**Kick-off: hanging dragonfly mobile**

Our garden-shop customers want a wind-driven ornament for porches, gardens and rooms: a hanging mobile with seven dragonflies that moves in a light breeze. We are a craft metalware works and plan 5,000 a year.

What it must do:

- The dragonflies sit at several heights and change places as the air stirs them. They don't just spin on the spot.
- Each dragonfly turns freely and never winds up, however long the wind blows.
- In still air the dragonflies settle back to the same heights, each within 10 degrees of level.
- Each dragonfly is at least 150 mm across the wings, so that it reads from across a garden.

Where it hangs:

- On a nail, screw hook or twig up to 10 mm thick.
- Within 700 mm of headroom, also when stirred, and inside a clear circle 1 m across.
- At no more than 500 g, so that a light twig will do.
- Outdoors under a porch roof, with damp and blown rain. It should keep a warm, aged-copper look for two summers.

Handling:

- The hanging point bears a 30 N pull without opening.
- A 15 N downward tug at the middle of any dragonfly does no lasting harm.
- The buyer hangs it up and puts on the dragonflies without tools. They must stay on in a fresh breeze.

Cost and means:

- Works cost below €20, for a shop price of about €60.
- Tooling money covers a few simple tools, nothing with several stages.
- Skilled hands are our bottleneck. Nobody will have time to adjust each mobile until it balances.

---

## What the brief asks of the metal

The weight is small; hands do the damage. I design for 35 N under the top hook and 20 N on one dragonfly, a little above the brief's 30 N and 15 N. The mobile's own weight comes on top.

A dragonfly 166 mm across sweeps a circle of 89 mm radius about its chain, set by the fore wing tips. That radius governs the spacing of everything else.

## Seven dragonflies that change places

| Layout | Result |
|---|---|
| Seven hung from one hoop | Fits the circle, but the spacing never changes. Loses |
| Six arms in a cascade, one dragonfly on each and two on the last | Two more tiers at about 77 mm each bring the height to about 735 mm at rest, over the limit. Loses |
| Six arms in two branches, four tiers deep | About 580 mm at rest. Chosen |

The top arm carries the short arm and the long arm. The short arm carries a dragonfly and the middle arm; the middle arm carries a dragonfly and a level arm with two more. The long arm carries a dragonfly and a second level arm with two.

## Arches that find their own balance

A straight rod hangs from a point barely above its loads, so small weight errors tip it. Take a level pair with one dragonfly 2 g heavy. A straight rod with its ring on top tilts about 14°. An arch that puts the loads 84 mm below the pivot tilts about 2°. With no time to adjust single mobiles, the arch wins.

All arms are 4 mm rod, each rolled to one radius. The top and level arms have their pivot rings at the crown; on the other three the ring sits near the heavy end:

| Arm | Radius, arc | Loads | Level distances from pivot | Slope at rest |
|---|---|---|---|---|
| Top | 180 mm, 120° | 198 / 146 g | 133 / 177 mm | 12° |
| Short | 150 mm, 95° | 142 / 29 g | 49 / 181 mm | 9° |
| Middle | 145 mm, 107° | 85 / 29 g | 71 / 154 mm | 22° |
| Long | 250 mm, 71° | 85 / 29 g | 76 / 155 mm | 41° |
| Level (2) | 110 mm, 132° | 29 / 29 g | 104 / 104 mm | 0° |

For the short arm, 142 × 49 ≈ 29 × 181 + 24.5 × 72 g·mm; the last term is the rod itself.

The long arm is so steep that the ring on its high end would slope inward, and its hook would slide toward the rod. That ring is turned down 25°, so it slopes 20° outward.

## Room to turn

On a level arm the hanging points are 208 mm apart, and two sweeps take 178 mm, which leaves 30 mm. With the dragonflies level, the loads of the other lower arms clear each other sideways or by height. Below the middle arm, for instance, the level arm's dragonflies pass about 33 mm lower than the single one. Banked 27°, as drawn in swing, the single one dips a wing tip 83 × sin 27° = 38 mm, so they can touch; their heights must be set further apart.

The two main branches don't clear. The short arm's dragonfly reaches 181 + 89 = 270 mm from its branch's chain. At the same height the long arm's low end reaches 155 mm from its own. That alone needs 425 mm between the chains, and there are 309 mm. A top arm that wide would carry the right-hand branch 243 + 76 + 104 + 89 = 512 mm from the hook, outside the 500 mm radius. I keep the smaller arm, so the clash stays open: before release the lower arms must be shortened or the branches hung at other heights.

## Turning without winding up

Cord winds up, and plain wire links twist until they bind. Ball chain does neither: each pin's head turns inside its hollow bead without a stop. Every joint below the top arm gets five 3.2 mm beads. The two end beads are brazed solid to their neighbours and the three between stay free. Any one of them is enough.

The five chains that carry arms need one joint more. When a dragonfly is pulled down, a level arm tips by nearly arctan(104 / 84) = 51° and the long arm, from its 41° slope to about 51° the other way, by about 90°, but three free beads bend only 45° together. Brazed straight to the arm, the chain would be levered on its thin pins. Its last bead therefore holds a ring of its own, linked loosely through the arm's pivot ring. Even at 90° the link's side stands √(4² − 2.5²) = 3.1 mm from the pivot ring's wire, centre to centre, and the wires need 1.5 mm. Each link adds 6.5 mm of height.

A pulled arm also lays its pivot ring nearly flat, which twists the wire at the braze: (20 + 1.9) × 4 / 0.663 = 132 MPa in shear, or about 250 MPa with the bending, against 355 MPa.

Only the top arm lacks a swivel. Its ring links directly through the top hook's eye, so it rocks freely but twists only until the wires bear.

## Hooks that go on by hand and stay on

Each chain starts with an open crook of 1.5 mm wire. It must be lifted about 4 mm to leave its ring. The worst one carries 20 N plus 1.9 N of weight. Bending is 21.9 × 3.3 / 0.331 = 218 MPa; the tight curve and the direct pull bring it to about 280 MPa.

The top hook is 2.7 mm wire with a 12 mm mouth. At 35 N plus 3.8 N of weight, bending is 39 × 11 / 1.93 = 222 MPa, or about 250 MPa with curve and pull. Its lower eye is left open for the top arm's ring, then squeezed to a gap under 1 mm, which 1.5 mm wire can't pass.

## Copper look, steel price

Solid copper would suit the look, but it costs several times as much per kilogram, and brazing leaves it soft, yielding near 70 MPa. The middle arm sees 20 × 33 / 6.28 = 105 MPa when its far dragonfly is pulled. Plated steel serves both cost and strength.

Sheet is 0.5 mm. At 1 mm the dragonflies would gain about 190 g and take the mobile past 500 g.

## Pieces and how they are made

With 35,000 dragonflies a year, simple single-stroke dies pay. A body pressed from the same sheet as the wings would pull metal out of them, so body and wings are separate blanks.

| Piece | Per mobile | Material | Process and what it asks |
|---|---|---|---|
| Arms | 6 | S355 rod, 4 mm | Cut, chamfered, rolled; one radius, square ends |
| Rings | 23 | S355 wire, 1.5 mm | Closed round a mandrel, five of them opened sideways and closed again through a pivot ring; one size, butt inside the braze |
| Chain hooks, eyelets | 12, 7 | S355 wire, 1.5 mm | Wire former; all bends in one plane |
| Top hook | 1 | S355 wire, 2.7 mm | Wire former; eye shut at assembly |
| Wings | 7 | DC01 sheet, 0.5 mm | Blanked to final outline, formed in one stroke; low veins, round tips |
| Bodies | 7 | DC01 sheet, 0.5 mm | Blanked, formed in one stroke, pierced; shallow, no undercut |
| Ball chain No. 6 | 12 | Stainless 304 | Bought; breaks at 133 N |

Steel pieces get 25 µm of copper, flame colouring and clear lacquer. The copper adds about 28 g in all; the weights given here leave it out.

## Hot work first, cold work last

1. Pin each body to its wings with the eyelet's stem, and braze.
2. Braze the pivot ring and the two end rings to each arm, in fixtures copied from one balanced master. This is to replace adjusting each mobile; what the spread of sheet thickness does to the slopes is still to be worked out. Then close a loose ring through the pivot ring of each of the five lower arms.
3. Braze each chain's last bead astride its loose ring, over the butt, or astride its eyelet, and a hook into its first. Copper tongs keep the free beads cool.
4. Plate, colour and lacquer each tier as one, with the free beads shielded from lacquer. Move the loose rings as the lacquer dries, so that they don't stick. Nothing is brazed after this.
5. Hang the top arm in its hook and squeeze the eye shut.
6. Hook on the short arm's branch, its arms from the top down and then its dragonflies; then the long arm's branch in the same way.

## Against the brief

| Target | Verdict |
|---|---|
| Seven, at several heights, changing places | Seven at five heights: met at rest. Changing places: the five lower arms can turn on their chains; that a light breeze turns them is to be tested |
| Dragonflies turn freely and never wind up | Turning freely: not met, as the main branches can clash. Never winding up: met by layout; that the beads stay free after brazing and plating is to be tested |
| Settles back, level within 10° | To be tested; the eyelet stands above the centre of mass |
| Span 150 mm or more | Met, 166 mm |
| Support up to 10 mm | Met, 12 mm mouth |
| Height 700 mm | Met with the arms at their rest slopes: 580 mm at rest, 620 mm swinging, about 660 mm with a tail straight down; in a gust, to be tested |
| 1 m circle | Met with the arms at their rest slopes, 446 mm reach from the hook's axis; in a gust, to be tested |
| 500 g | Met, 389 g, or about 417 g with the copper |
| 30 N at the hanging point | Hook: met, about 250 MPa against 355 MPa at 35 N plus weight. The brazed ring joint under it is to be tested |
| 15 N on a dragonfly | To be tested. Wire and rod hold 20 N by calculation, and the loose links let a pulled arm tip by 90° without levering on its chain, but the brazed ring joints, the chains with their links and the sheet round the eyelet are still to be proved |
| No tools; stays on in a breeze | No tools: met. Staying on: to be tested; if hooks jump off, their mouth of about 4 mm must be narrowed, as pinching them shut takes pliers |
| Two summers outdoors | To be tested, the unlacquered free beads above all |
| Below €20 | Not costed, nor are the skilled hours: 18 ring, 24 chain-end and 7 eyelet brazes make 49 a mobile, 245,000 a year, to be timed before release. Served by plated steel, one ring size, one dragonfly and simple dies |

Two weak spots remain. The main branches can brush, and a wing may catch a chain, so free turning isn't met until the arms or their heights are changed. The thin sheet also bends if a dragonfly is held fast: I estimate 2 N at a wing tip and 6 N at the tail's end, to be tested. Hanging free, it swings away.

design.py (build123d, millimetres) builds the pieces and their assembly, and ends with product, the parts list, where each made piece names the folder of its shop programs.

FILE: design.py
"""Hanging dragonfly mobile: six balanced arches and seven pressed dragonflies on ball chains."""
from collections import defaultdict
from math import acos, atan2, cos, degrees, radians, sin, tan

from build123d import *


# Rod and wire. A path lists straights (a length) and bends (degrees to the left, centre-line radius).
ROD, HOOK_WIRE, WIRE = 4, 2.7, 1.5
ROD_CHAMFER, HOOK_CHAMFER = 0.8, 0.4
# Radius and degrees of each arch. The two loads of each lower arm turn all round clear of each other.
ARCHES = {"Top arm": (180, 120), "Short arm": (150, 95), "Middle arm": (145, 107), "Long arm": (250, 71), "Level arm": (110, 132)}
RING_R = 4
RING_BUTT = 2  # degrees left open where a ring closes inside its braze
RING_DIP = 25  # the ring on the long arm's high end is turned down by these degrees, so that its hook stays at the outer end
CROOK_R, CROOK_TIP, EYE_R, EYE_TIP = 11, 6, 3.3, 5
EYE_OPEN, EYE_SHUT = 195, 216  # the eye is squeezed shut on the top arm's ring, to a gap of half the ring's wire
CLAW_R, CLAW_LEAN, CLAW_NECK_R = 3.3, 25, 2
CLAW_LEG = ((CLAW_R + CLAW_NECK_R) * cos(radians(CLAW_LEAN)) - CLAW_NECK_R) / sin(radians(CLAW_LEAN))
CHAIN_HOOK_PATH = [5, (-CLAW_LEAN, CLAW_NECK_R), CLAW_LEG, (180 + 2 * CLAW_LEAN, CLAW_R)]
SEAT = WIRE + 0.1  # every hole and saddle that the wire is brazed into
STEM, NECK_R, RETURN_LEG = 8, 2, 3.6  # the eyelet's wire comes back along its stem, is brazed to it, and stands on the dragonfly's back
NECK, RETURN = (degrees(acos((NECK_R + aside) / (NECK_R + RING_R))) for aside in (0, SEAT))
EYELET_PATH = [STEM, (-NECK, NECK_R), (180 + NECK + RETURN, RING_R), (-RETURN, NECK_R), RETURN_LEG]

# Ball chain No. 6: hollow beads with a hole at each pole, on dumb-bell pins.
# The first and the last bead are brazed solid. The three between them stay free, and each swivels all round and bends 15 degrees.
BEAD, PITCH, PIN = 3.2, 4.4, 0.6
BEAD_WALL, BEAD_HOLE, PIN_LENGTH = 0.3, 1.4, 2.8
SADDLE = 0.5  # how deep the last bead is pressed onto its ring's wire
RING_DROP = (BEAD + WIRE) / 2 - SADDLE
LINK_DROP = 2 * RING_R - WIRE  # an arm's pivot ring hangs loose in a ring under the last bead, this far below the bead's saddle
FILLET_R, FILLET_START, FILLET_END = 1.4, 0.7, 3  # the cone of braze that runs from an end bead to its wire

# Dragonfly: head toward +x, the underside on z = 0, the eyelet on the z axis above the centre of mass.
SHEET = 0.5
WING_EDGE = [  # one side: x, y, corner radius
    (-7, 0, 0), (-7, 6.5, 1.2), (-19.5, 6.5, 7), (-19, 51, 150), (-7.5, 94, 4.5), (3.5, 58, 100), (1.8, 21, 1.2),
    (4.5, 21, 1.2), (5.5, 53, 75), (39, 96, 4.5), (32, 59, 100), (12, 6, 6), (12, 0, 0),
]
WINGS = [  # hind and fore: root of the camber, degrees swept forward, course of the vein
    ((-7.5, 9), 0, [(0, 9), (-3, 15), (-5, 23), (-6, 35), (-10, 43), (-16, 47.5), (-22, 49)]),
    ((8.5, 9), 17, [(9.5, 9), (11, 16), (14.5, 30), (19.5, 46), (19.5, 56), (14, 61), (9, 62)]),
]
WEB, DROOP = 8, 2.5  # the wings fall by these degrees from the edge of the flat web
CAMBER, CAMBER_R, CAMBER_LENGTH, CAMBER_ARC = 2.5, 32, 90, 60
VEIN_R, VEIN_HEIGHT = 1.3, 0.6
# The body's radii and heights are those of its hollow side.
BODY_EDGE = [  # one side, from the nose to the notched tail: x, y, corner radius
    (34, 0, 0), (34, 3.2, 3), (29.6, 4.8, 1), (27.8, 8, 3), (22.6, 8, 2.5), (21.4, 6.4, 0.8), (17, 7.8, 10), (1, 7.8, 25), (-12, 4, 15),
    (-82, 4.2, 0.6), (-82, 2.4, 0.4), (-80.6, 1.6, 0.4), (-82, 0.8, 0.4), (-82, 0, 0),
]
TAIL_HEIGHT = 2.3
SPINES = [  # the tail, and the thorax with the face. Each is round about an axis through its ends: x, height, corner radius
    [(-91, -1, 0), (-88, TAIL_HEIGHT, 2.5), (4, TAIL_HEIGHT, 4), (10, -1, 0)],
    [(-22, -3, 0), (-2, 3.5, 40), (18.5, 3.5, 8), (23.5, 1.2, 3), (30.5, 2.4, 3.5), (35.5, -3, 0)],
]
EYES, EYE_BALL_R = [(25, 3.9, -1.2), (25, -3.9, -1.2)], 3.4
FOOT_R, VALLEY_R = 1.5, 2  # on the back, where the sheet runs over the die: all round the foot, and between the forms
RIBS, RIB_R, RIB_DEPTH, RIB_ARCH, RIB_ARC = (13, 17, 23, 31, 40, 50, 60, 71), 1, 0.35, 6, 70
STEM_PROUD = 1  # the eyelet's stem pins the body to the wings, and stands out under them for its braze
FORM_LENGTH, FORM_WIDTH, FORM_DEPTH = 200, 110, 15  # the block that the sheet is pressed over

# Arm: piece, pivot ring in degrees from the crown, heading, what hangs on its -x end and on its +x end.
ARMS = {
    "A": ("Top arm", 0, -29, "B", "E"),
    "B": ("Short arm", -27.5, -96, "C", "1"),
    "C": ("Middle arm", -26.5, 235, "D", "2"),
    "D": ("Level arm", 0, -29, "3", "4"),
    "E": ("Long arm", -20.5, 84, "F", "5"),
    "F": ("Level arm", 0, 0, "6", "7"),
}
# Dragonfly: heading, pitch and bank as it swings on its chain. In still air it falls back to level.
FLIES = {"1": (107, -4, 0), "2": (157, 17, -27), "3": (46, 17, 31), "4": (-13, 13, 17), "5": (198, 13, -26), "6": (84, -22, 3), "7": (-41, -1, 16)}
EYE_HEIGHT = 523.3  # of the top hook's eye
HOOK_TWIST = 25  # of the chain hooks in the top arm's rings
STANDING = (Align.CENTER, Align.CENTER, Align.MIN)


def wire_line(path):
    """The centre line of a path, in the XZ plane, from the origin upward."""
    with BuildLine() as line:
        at, way = Vector(), Vector(0, 1)
        for step in path:
            edge = JernArc(at, way, step[1], step[0]) if isinstance(step, tuple) else Line(at, at + way * step)
            at, way = edge @ 1, edge % 1
    return Plane.XZ * line.wire()


def bend_centre(path, radius):
    return next(e.arc_center for e in wire_line(path).edges().filter_by(GeomType.CIRCLE) if abs(e.radius - radius) < 0.01)


def bent_wire(diameter, path, end_chamfer=0):
    line = wire_line(path)
    with BuildPart() as wire:
        with BuildSketch():
            Circle(diameter / 2)
        sweep(path=line)
        if end_chamfer:
            chamfer(wire.faces().filter_by(GeomType.PLANE).edges(), end_chamfer)
    return wire.part


def top_hook_path(eye=EYE_SHUT):
    return [CROOK_TIP, (-240, CROOK_R), (40, 12), 61, (-30, 8), 3.5, (eye, EYE_R), EYE_TIP + radians(EYE_SHUT - eye) * EYE_R]


def make_top_hook():
    return bent_wire(HOOK_WIRE, top_hook_path(), HOOK_CHAMFER)


def make_chain_hook():
    return bent_wire(WIRE, CHAIN_HOOK_PATH)


def make_eyelet():
    return bent_wire(WIRE, EYELET_PATH)


def arch(diameter, radius, angle, end_chamfer=0):
    """Rod rolled about the y axis, with its crown on +z."""
    with BuildPart() as rod:
        with BuildSketch(Rot(0, -angle / 2, 0) * Pos(0, 0, radius) * Rot(0, 90, 0)):
            Circle(diameter / 2)
        revolve(axis=Axis.Y, revolution_arc=angle)
        if end_chamfer:
            chamfer(rod.faces().filter_by(GeomType.PLANE).edges(), end_chamfer)
    return rod.part


def make_top_arm():
    return arch(ROD, *ARCHES["Top arm"], ROD_CHAMFER)


def make_level_arm():
    return arch(ROD, *ARCHES["Level arm"], ROD_CHAMFER)


def make_middle_arm():
    return arch(ROD, *ARCHES["Middle arm"], ROD_CHAMFER)


def make_long_arm():
    return arch(ROD, *ARCHES["Long arm"], ROD_CHAMFER)


def make_short_arm():
    return arch(ROD, *ARCHES["Short arm"], ROD_CHAMFER)


def make_ring():
    return arch(WIRE, RING_R, 360 - RING_BUTT)


def hollow_bead():
    with BuildPart() as bead:
        Sphere(BEAD / 2)
        Sphere(BEAD / 2 - BEAD_WALL, mode=Mode.SUBTRACT)
        Hole(BEAD_HOLE / 2)
    return bead.part


def make_chain_pin():
    """It hangs from the bead at the origin to the next. Its flat heads are domed to the beads' hollow."""
    with BuildPart() as pin:
        with Locations((0, 0, 0), (0, 0, -PITCH)):
            Sphere(BEAD / 2 - BEAD_WALL)
        with Locations((0, 0, -PITCH / 2)):
            Cylinder(PIN / 2, PITCH)
            Box(BEAD, BEAD, PIN_LENGTH, mode=Mode.INTERSECT)
    return pin.part


def make_top_bead():
    """The first bead as brazed, with its pin. Its upper hole is drifted open; the hook's stem goes in to the centre, short of the pin's head, and braze fills the rest."""
    with BuildPart() as bead:
        add(make_chain_pin())
        Sphere(BEAD / 2)
        with Locations((0, 0, FILLET_START)):
            Cone(FILLET_R, 0.55 * SEAT, FILLET_END - FILLET_START, align=STANDING)
        Cylinder(SEAT / 2, FILLET_END, align=STANDING, mode=Mode.SUBTRACT)
    return bead.part


def make_ball_chain():
    """Two free beads and the pin between them."""
    with BuildPart() as chain:
        with Locations((0, 0, 0), (0, 0, -PITCH)):
            add(hollow_bead())
        add(make_chain_pin())
    return chain.part


def make_end_bead():
    """The third free bead, and under it the last bead as brazed, which sits astride its ring's wire and is full of braze."""
    with BuildPart() as bead:
        add(make_ball_chain())
        with Locations((0, 0, -PITCH)):
            Sphere(BEAD / 2)
        with Locations((0, 0, -PITCH - RING_DROP)):
            Cylinder(FILLET_R, RING_DROP - FILLET_START, align=STANDING)
            Cylinder(SEAT / 2, BEAD, rotation=(0, 90, 0), mode=Mode.SUBTRACT)
    return bead.part


def plan(edge):
    """One side of a pressed piece, seen from above and below all its forms."""
    with BuildSketch(Plane.XY.offset(-FORM_DEPTH / 2)) as side:
        with BuildLine():
            rim = FilletPolyline([corner[:2] for corner in edge], radius=[corner[2] for corner in edge[1:-1]])
            Line(rim @ 1, rim @ 0)
        make_face()
    return side.sketch


def camber_at(point, root, swept):
    """How high a wing is crowned at a point of its plan."""
    across, along, _ = (Vector(point) - root).rotate(Axis.Z, swept)
    return max(0, CAMBER * (1 - (2 * along / CAMBER_LENGTH - 1) ** 2) - across**2 / (2 * CAMBER_R))


def wing_form(lift):
    """All that lies under one face of the left wings: lift is 0 for the underside and SHEET for the top."""
    foot, fall = CAMBER_R - CAMBER + lift, (FORM_WIDTH - WEB) * tan(radians(DROOP))
    droop = Pos(0, WEB) * Rot(-DROOP, 0, 0) * Pos(0, -WEB)
    with BuildPart() as form:
        with BuildSketch(Plane.YZ):
            Polygon((0, -FORM_DEPTH), (FORM_WIDTH, -FORM_DEPTH), (FORM_WIDTH, lift - fall), (WEB, lift), (0, lift), align=None)
        extrude(amount=FORM_LENGTH / 2, both=True)
        for root, swept, _ in WINGS:
            span = Plane(droop * Pos(*root, CAMBER - CAMBER_R) * Rot(0, 0, 90 - swept) * Rot(90 - CAMBER_ARC / 2, 0, 0))
            with BuildSketch(span):
                with BuildLine():
                    ThreePointArc((0, foot), (CAMBER_LENGTH / 2, CAMBER_R + lift), (CAMBER_LENGTH, foot))
                    Polyline((0, foot), (-CAMBER, foot - CAMBER), (CAMBER_LENGTH + CAMBER, foot - CAMBER), (CAMBER_LENGTH, foot))
                make_face()
            revolve(axis=Axis(span.origin, span.x_dir), revolution_arc=CAMBER_ARC)
        for root, swept, vein in WINGS:
            rises = [-VEIN_HEIGHT / 2] + [VEIN_HEIGHT] * (len(vein) - 1)  # a vein runs out at the root
            with BuildLine() as course:
                Spline([(droop * Pos(*point, camber_at(point, root, swept) + rise - VEIN_R)).position for point, rise in zip(vein, rises)])
            with BuildSketch(Plane(course.line @ 0, z_dir=course.line % 0)):
                Circle(VEIN_R + lift)
            sweep(path=course.line)
    return form.part


def make_wings():
    top, underside = wing_form(SHEET), wing_form(0)
    with BuildPart() as wings:
        extrude(plan(WING_EDGE), amount=FORM_DEPTH, dir=(0, 0, 1))
        add(top, mode=Mode.INTERSECT)
        add(underside, mode=Mode.SUBTRACT)
        mirror(about=Plane.XZ)
        Hole(SEAT / 2)
    return wings.part


def body_form(lift):
    """All that lies under one face of the body: lift is 0 for the hollow side and SHEET for the back."""
    with BuildPart() as form:
        for spine in SPINES:
            middle = Plane.XY.offset(spine[0][1])
            with BuildSketch(middle):
                with BuildLine():
                    back = FilletPolyline([(x, spine[0][1] - height) for x, height, _ in spine], radius=[corner[2] for corner in spine[1:-1]])
                    Line(back @ 1, back @ 0)
                make_face()
                if lift:
                    offset(amount=lift, kind=Kind.INTERSECTION)
                    split(bisect_by=Plane.XZ)
            revolve(axis=Axis(middle.origin, middle.x_dir))
        with Locations(EYES):
            Sphere(EYE_BALL_R + lift, rotation=(0, 90, 0))
        with Locations((0, 0, lift)):
            Box(FORM_LENGTH, FORM_WIDTH / 2, FORM_DEPTH + lift, align=(Align.CENTER, Align.CENTER, Align.MAX))
        valleys = form.edges().filter_by(GeomType.BSPLINE).filter_by_position(Axis.Z, lift + 0.01, FORM_DEPTH)
        fillet(valleys, VALLEY_R + SHEET - lift)
        fillet(form.faces().filter_by(Plane.XY).sort_by(Axis.Z)[-1].inner_wires()[0].edges(), FOOT_R + SHEET - lift)
        ribs = Plane(Pos(0, 0, TAIL_HEIGHT + SHEET - RIB_DEPTH + RIB_R - RIB_ARCH) * Rot(90 - RIB_ARC / 2, 0, 0))
        with BuildSketch(ribs):
            with Locations([(-x, RIB_ARCH) for x in RIBS]):
                Circle(RIB_R + SHEET - lift)
        revolve(axis=Axis(ribs.origin, ribs.x_dir), revolution_arc=RIB_ARC, mode=Mode.SUBTRACT)
    return form.part


def make_body():
    back, hollow, side = body_form(SHEET), body_form(0), plan(BODY_EDGE)
    with BuildPart() as body:
        extrude(side, amount=FORM_DEPTH, dir=(0, 0, 1))
        mirror(about=Plane.XZ)
        add(back, mode=Mode.INTERSECT)
        add(hollow, mode=Mode.SUBTRACT)
        Hole(SEAT / 2)
    return body.part


def rings_of(name):
    """An arm's pivot ring and its two end rings, in its own frame. Only the top arm's end rings lie in the arch's plane."""
    piece, pivot = ARMS[name][:2]
    radius, angle = ARCHES[piece]
    butt, across = Pos(0, 0, WIRE / 2), Rot(0, 0, 90)
    dips = (RING_DIP if piece == "Long arm" else 0, 0)
    ends = [Rot(0, side * angle / 2, 0) * Pos(0, 0, radius) * Rot(0, side * 90, 0) * butt * Rot(0, side * dip, 0) for side, dip in zip((-1, 1), dips)]
    butts = [Rot(0, pivot, 0) * Pos(0, 0, radius + ROD / 2) * butt * across, *(end if name == "A" else end * across for end in ends)]
    return [place * Pos(0, 0, RING_R) for place in butts]


def crown(ring):
    """The middle of a ring's wire across from its butt."""
    return (ring * Pos(0, 0, RING_R)).position


if __name__ == "__main__":
    parts = {
        "Top hook": make_top_hook(), "Top arm": make_top_arm(), "Short arm": make_short_arm(), "Middle arm": make_middle_arm(),
        "Long arm": make_long_arm(), "Level arm": make_level_arm(),
        "Ring": make_ring(), "Chain hook": make_chain_hook(),
        "Top bead": make_top_bead(), "Ball chain": make_ball_chain(), "Chain pin": make_chain_pin(), "End bead": make_end_bead(),
        "Wings": make_wings(), "Body": make_body(), "Eyelet": make_eyelet(),
    }
    volume = {piece: part.volume for piece, part in parts.items()}  # all is steel, so volumes stand for weights
    copies, bodies, brazes, joints, groups, hooking_on = defaultdict(list), defaultdict(list), [], [], [], []
    UP = Vector(0, 0, 1)
    CHAIN_PIECES = ("Top bead", "Ball chain", "Chain pin", "End bead")

    def put(piece, place, body):
        copies[piece].append(place * parts[piece])
        bodies[body].append(f"{piece}-{len(copies[piece])}")
        return bodies[body][-1]

    def step(names, place=Location()):
        return {"put": names, "from": Plane(place).z_dir, "travel": 15}

    def link(name, on, moves, at):
        joints.append({"name": name, "type": "ball", "on": on, "moves": moves, "at": at, "axis": UP, "slack": True})

    def balance(name):
        """The weight of a tier with its chain, and the slope that brings its centre of mass under its pivot."""
        chain = sum(volume[piece] for piece in ("Chain hook", *CHAIN_PIECES))
        if name in FLIES:
            return chain + volume["Wings"] + volume["Body"] + volume["Eyelet"], 0
        piece, rings = ARMS[name][0], rings_of(name)
        loads = [(volume[piece], parts[piece].center()), *((volume["Ring"], ring.position) for ring in rings)]
        loads += [(balance(below)[0], ring.position if name == "A" else crown(ring)) for below, ring in zip(ARMS[name][3:], rings[1:])]
        moment = sum(((at - crown(rings[0])) * weight for weight, at in loads), Vector())
        return chain + volume["Ring"] + sum(weight for weight, _ in loads), degrees(atan2(moment.X, -moment.Z))

    def hang_fly(name, saddle):
        """A dragonfly with its eyelet in the saddle of its end bead. Gives the eyelet and the steps that build it."""
        foot = saddle * Pos(0, 0, -RING_R - bend_centre(EYELET_PATH, RING_R).Z)
        wings = put("Wings", foot * Pos(0, 0, STEM_PROUD), f"tier {name}")
        body, eyelet = put("Body", foot * Pos(0, 0, STEM_PROUD + SHEET), f"tier {name}"), put("Eyelet", foot, f"tier {name}")
        brazes.extend([(body, wings), (eyelet, body), (eyelet, wings)])
        return eyelet, [{"put": [wings]}, step([body], foot), step([eyelet], foot)]

    def hang_arm(name, pivot):
        """An arm in balance, and all below it. Gives the steps that build it: the arm, its pivot ring, its end rings."""
        piece, _, heading, *loads = ARMS[name]
        place = Pos(pivot) * Rot(0, 0, heading) * Rot(0, balance(name)[1], 0) * Pos(-crown(rings_of(name)[0]))
        places = [place * ring for ring in rings_of(name)]
        arm, rings = put(piece, place, f"tier {name}"), [put("Ring", ring, f"tier {name}") for ring in places]
        brazes.extend((ring, arm) for ring in rings)
        for below, ring, outward in zip(loads, places[1:], (heading + 180, heading)):
            if name == "A":
                hang_chain(below, name, ring.position - UP * RING_R, outward + 90 - HOOK_TWIST)
            else:
                hang_chain(below, name, crown(ring), outward)
        return [{"put": [arm]}, *(step([ring], at) for ring, at in zip(rings, places))]

    def hang_chain(name, above, seat, heading):
        """A hook over the ring's wire at seat, its chain, and the tier that hangs on it."""
        first = seat - UP * (bend_centre(CHAIN_HOOK_PATH, CLAW_R).Z + CLAW_R - WIRE)
        turn, pitch, bank = FLIES.get(name) or (ARMS[name][2], 0, 0)
        place, body = Pos(first) * Rot(0, 0, heading), f"chain {name}"
        hook, beads = put("Chain hook", place, body), [put("Top bead", place, body)]
        link(f"swing {name}", f"tier {above}", body, seat)
        free = list(zip(CHAIN_PIECES[1:], ("beads", "pin", "tier" if name in FLIES else "link"), ("swivel", "middle swivel", "lower swivel")))
        for k, (piece, moves, joint) in enumerate(free, 1):
            centre, share = (place * Pos(0, 0, -PITCH)).position, k / len(free)
            place = Pos(centre) * Rot(0, 0, turn) * Rot(0, pitch * share, 0) * Rot(bank * share, 0, 0)
            beads.append(put(piece, place, f"{moves} {name}"))
            link(f"{joint} {name}", body, f"{moves} {name}", centre)
            body = f"{moves} {name}"
        hooking_on.append({"put": [f"@{name}"], "path": [UP * (CLAW_R + WIRE), Vector(3 * CLAW_R, 0).rotate(Axis.Z, heading)]})
        saddle = place * Pos(0, 0, -PITCH - RING_DROP)
        if name in FLIES:
            ring, steps = hang_fly(name, saddle)
        else:  # a loose ring is closed through the arm's pivot ring, and then turned to bring its butt under the bead
            ring, pivot = put("Ring", saddle * Pos(0, 0, -RING_R) * Rot(0, 180, 0), body), saddle.position - UP * LINK_DROP
            link(f"rock {name}", body, f"tier {name}", pivot)
            steps = hang_arm(name, pivot)
            steps.append({"put": [ring], "turn": {"at": saddle.position - UP * RING_R, "axis": Plane(saddle).y_dir, "angle": 180}, "path": [UP * 15]})
        brazes.extend([(hook, beads[0]), (beads[-1], ring)])
        groups.append({"group": name, "steps": [*steps, step(beads, saddle), step([hook])]})

    # The top hook hangs with its crook plumb above its eye.
    eye, crook = bend_centre(top_hook_path(), EYE_R), bend_centre(top_hook_path(), CROOK_R)
    at_eye = Plane(Pos(0, 0, EYE_HEIGHT) * Rot(0, 0, ARMS["A"][2]))
    put("Top hook", at_eye.location * Rot(0, -degrees(atan2(crook.X - eye.X, crook.Z - eye.Z)), 0) * Pos(-eye), "top hook")
    top_pivot = at_eye.origin - UP * (EYE_R - (HOOK_WIRE + WIRE) / 2)
    link("swing A", "top hook", "tier A", top_pivot)
    groups.append({"group": "A", "steps": hang_arm("A", top_pivot)})

    assembly = Compound(children=[
        *copies["Top hook"],  # Top hook
        *copies["Top arm"],  # Top arm
        *copies["Short arm"],  # Short arm
        *copies["Middle arm"],  # Middle arm
        *copies["Long arm"],  # Long arm
        *copies["Level arm"],  # Level arm
        *copies["Ring"],  # Ring
        *copies["Chain hook"],  # Chain hook
        *copies["Top bead"],  # Top bead
        *copies["Ball chain"],  # Ball chain
        *copies["Chain pin"],  # Chain pin
        *copies["End bead"],  # End bead
        *copies["Wings"],  # Wings
        *copies["Body"],  # Body
        *copies["Eyelet"],  # Eyelet
    ])

    DARK, FLAMED = "#66422c copper", "#8a5426 copper"
    STEEL = {"material": "structural steel S355", "finish": DARK}
    CHAIN = {"bought": "ball chain No. 6, 3.2 mm beads, bright stainless steel", "material": "stainless steel 304", "finish": DARK}

    BREEZE = {
        "swing A": (15, -10), "swivel B": (-30, -15), "swivel C": (45, 105), "swivel D": (-45, -75), "swivel E": (60, 0), "swivel F": (30, 60),
        "swivel 1": (90, 240), "swivel 2": (90, 180), "swivel 3": (-90, -210), "swivel 4": (-150, -240),
        "swivel 5": (-180, -270), "swivel 6": (-150, -300), "swivel 7": (-120, -270),
    }

    product = {
        "name": "Dragonfly mobile",
        "yearly": 5000,
        "pieces": {
            **{piece: {"folder": piece.lower().replace(" ", "_"), **STEEL} for piece in (*ARCHES, "Chain hook", "Eyelet")},
            "Top hook": {"folder": "top_hook", **STEEL, "set": True},
            "Ring": {"folder": "ring", **STEEL, "set": True},
            **{piece: {"folder": piece.lower(), "material": "steel DC01", "finish": FLAMED} for piece in ("Wings", "Body")},
            **{piece: CHAIN for piece in CHAIN_PIECES},
        },
        "bodies": dict(bodies),
        # Silver brazed by torch, with the free beads stopped off and held cool in copper tongs. Fillets are drawn on the end beads only
        "joins": [[*pair, "solder"] for pair in brazes],
        "joints": joints,
        # Each group is brazed bare, chain and hook included, and then washed, plated, coloured and lacquered as one. The rest is done cold.
        "order": [
            *groups,
            {"put": ["@A"]},
            {"put": ["Top hook-1"], "turn": {"at": at_eye.origin, "axis": at_eye.y_dir, "angle": 75}, "path": [at_eye.x_dir * -4 * EYE_TIP]},
            *hooking_on,
        ],
        "show": [{"move": {f"{joint}.turn": turns[gust] for joint, turns in BREEZE.items()}, "seconds": 3} for gust in (0, 1)],
        # The loads are a tug under the top hook, of nine times the mobile's weight, and one on a dragonfly, through its eyelet and the chains and hooks above it.
        "spec": {"size": [None, None, 620], "loads": [
            {"on": "Top arm-1", "newtons": 35, "way": -UP, "at": top_pivot - UP * (2 * RING_R + ROD / 2)},
            {"on": "Eyelet-4", "newtons": 20, "way": -UP, "at": copies["Eyelet"][3].position},
        ]},
        "stands": False,
        "mounted": ["Top hook-1"],  # it hangs loose over a nail or branch, and swings there too
    }
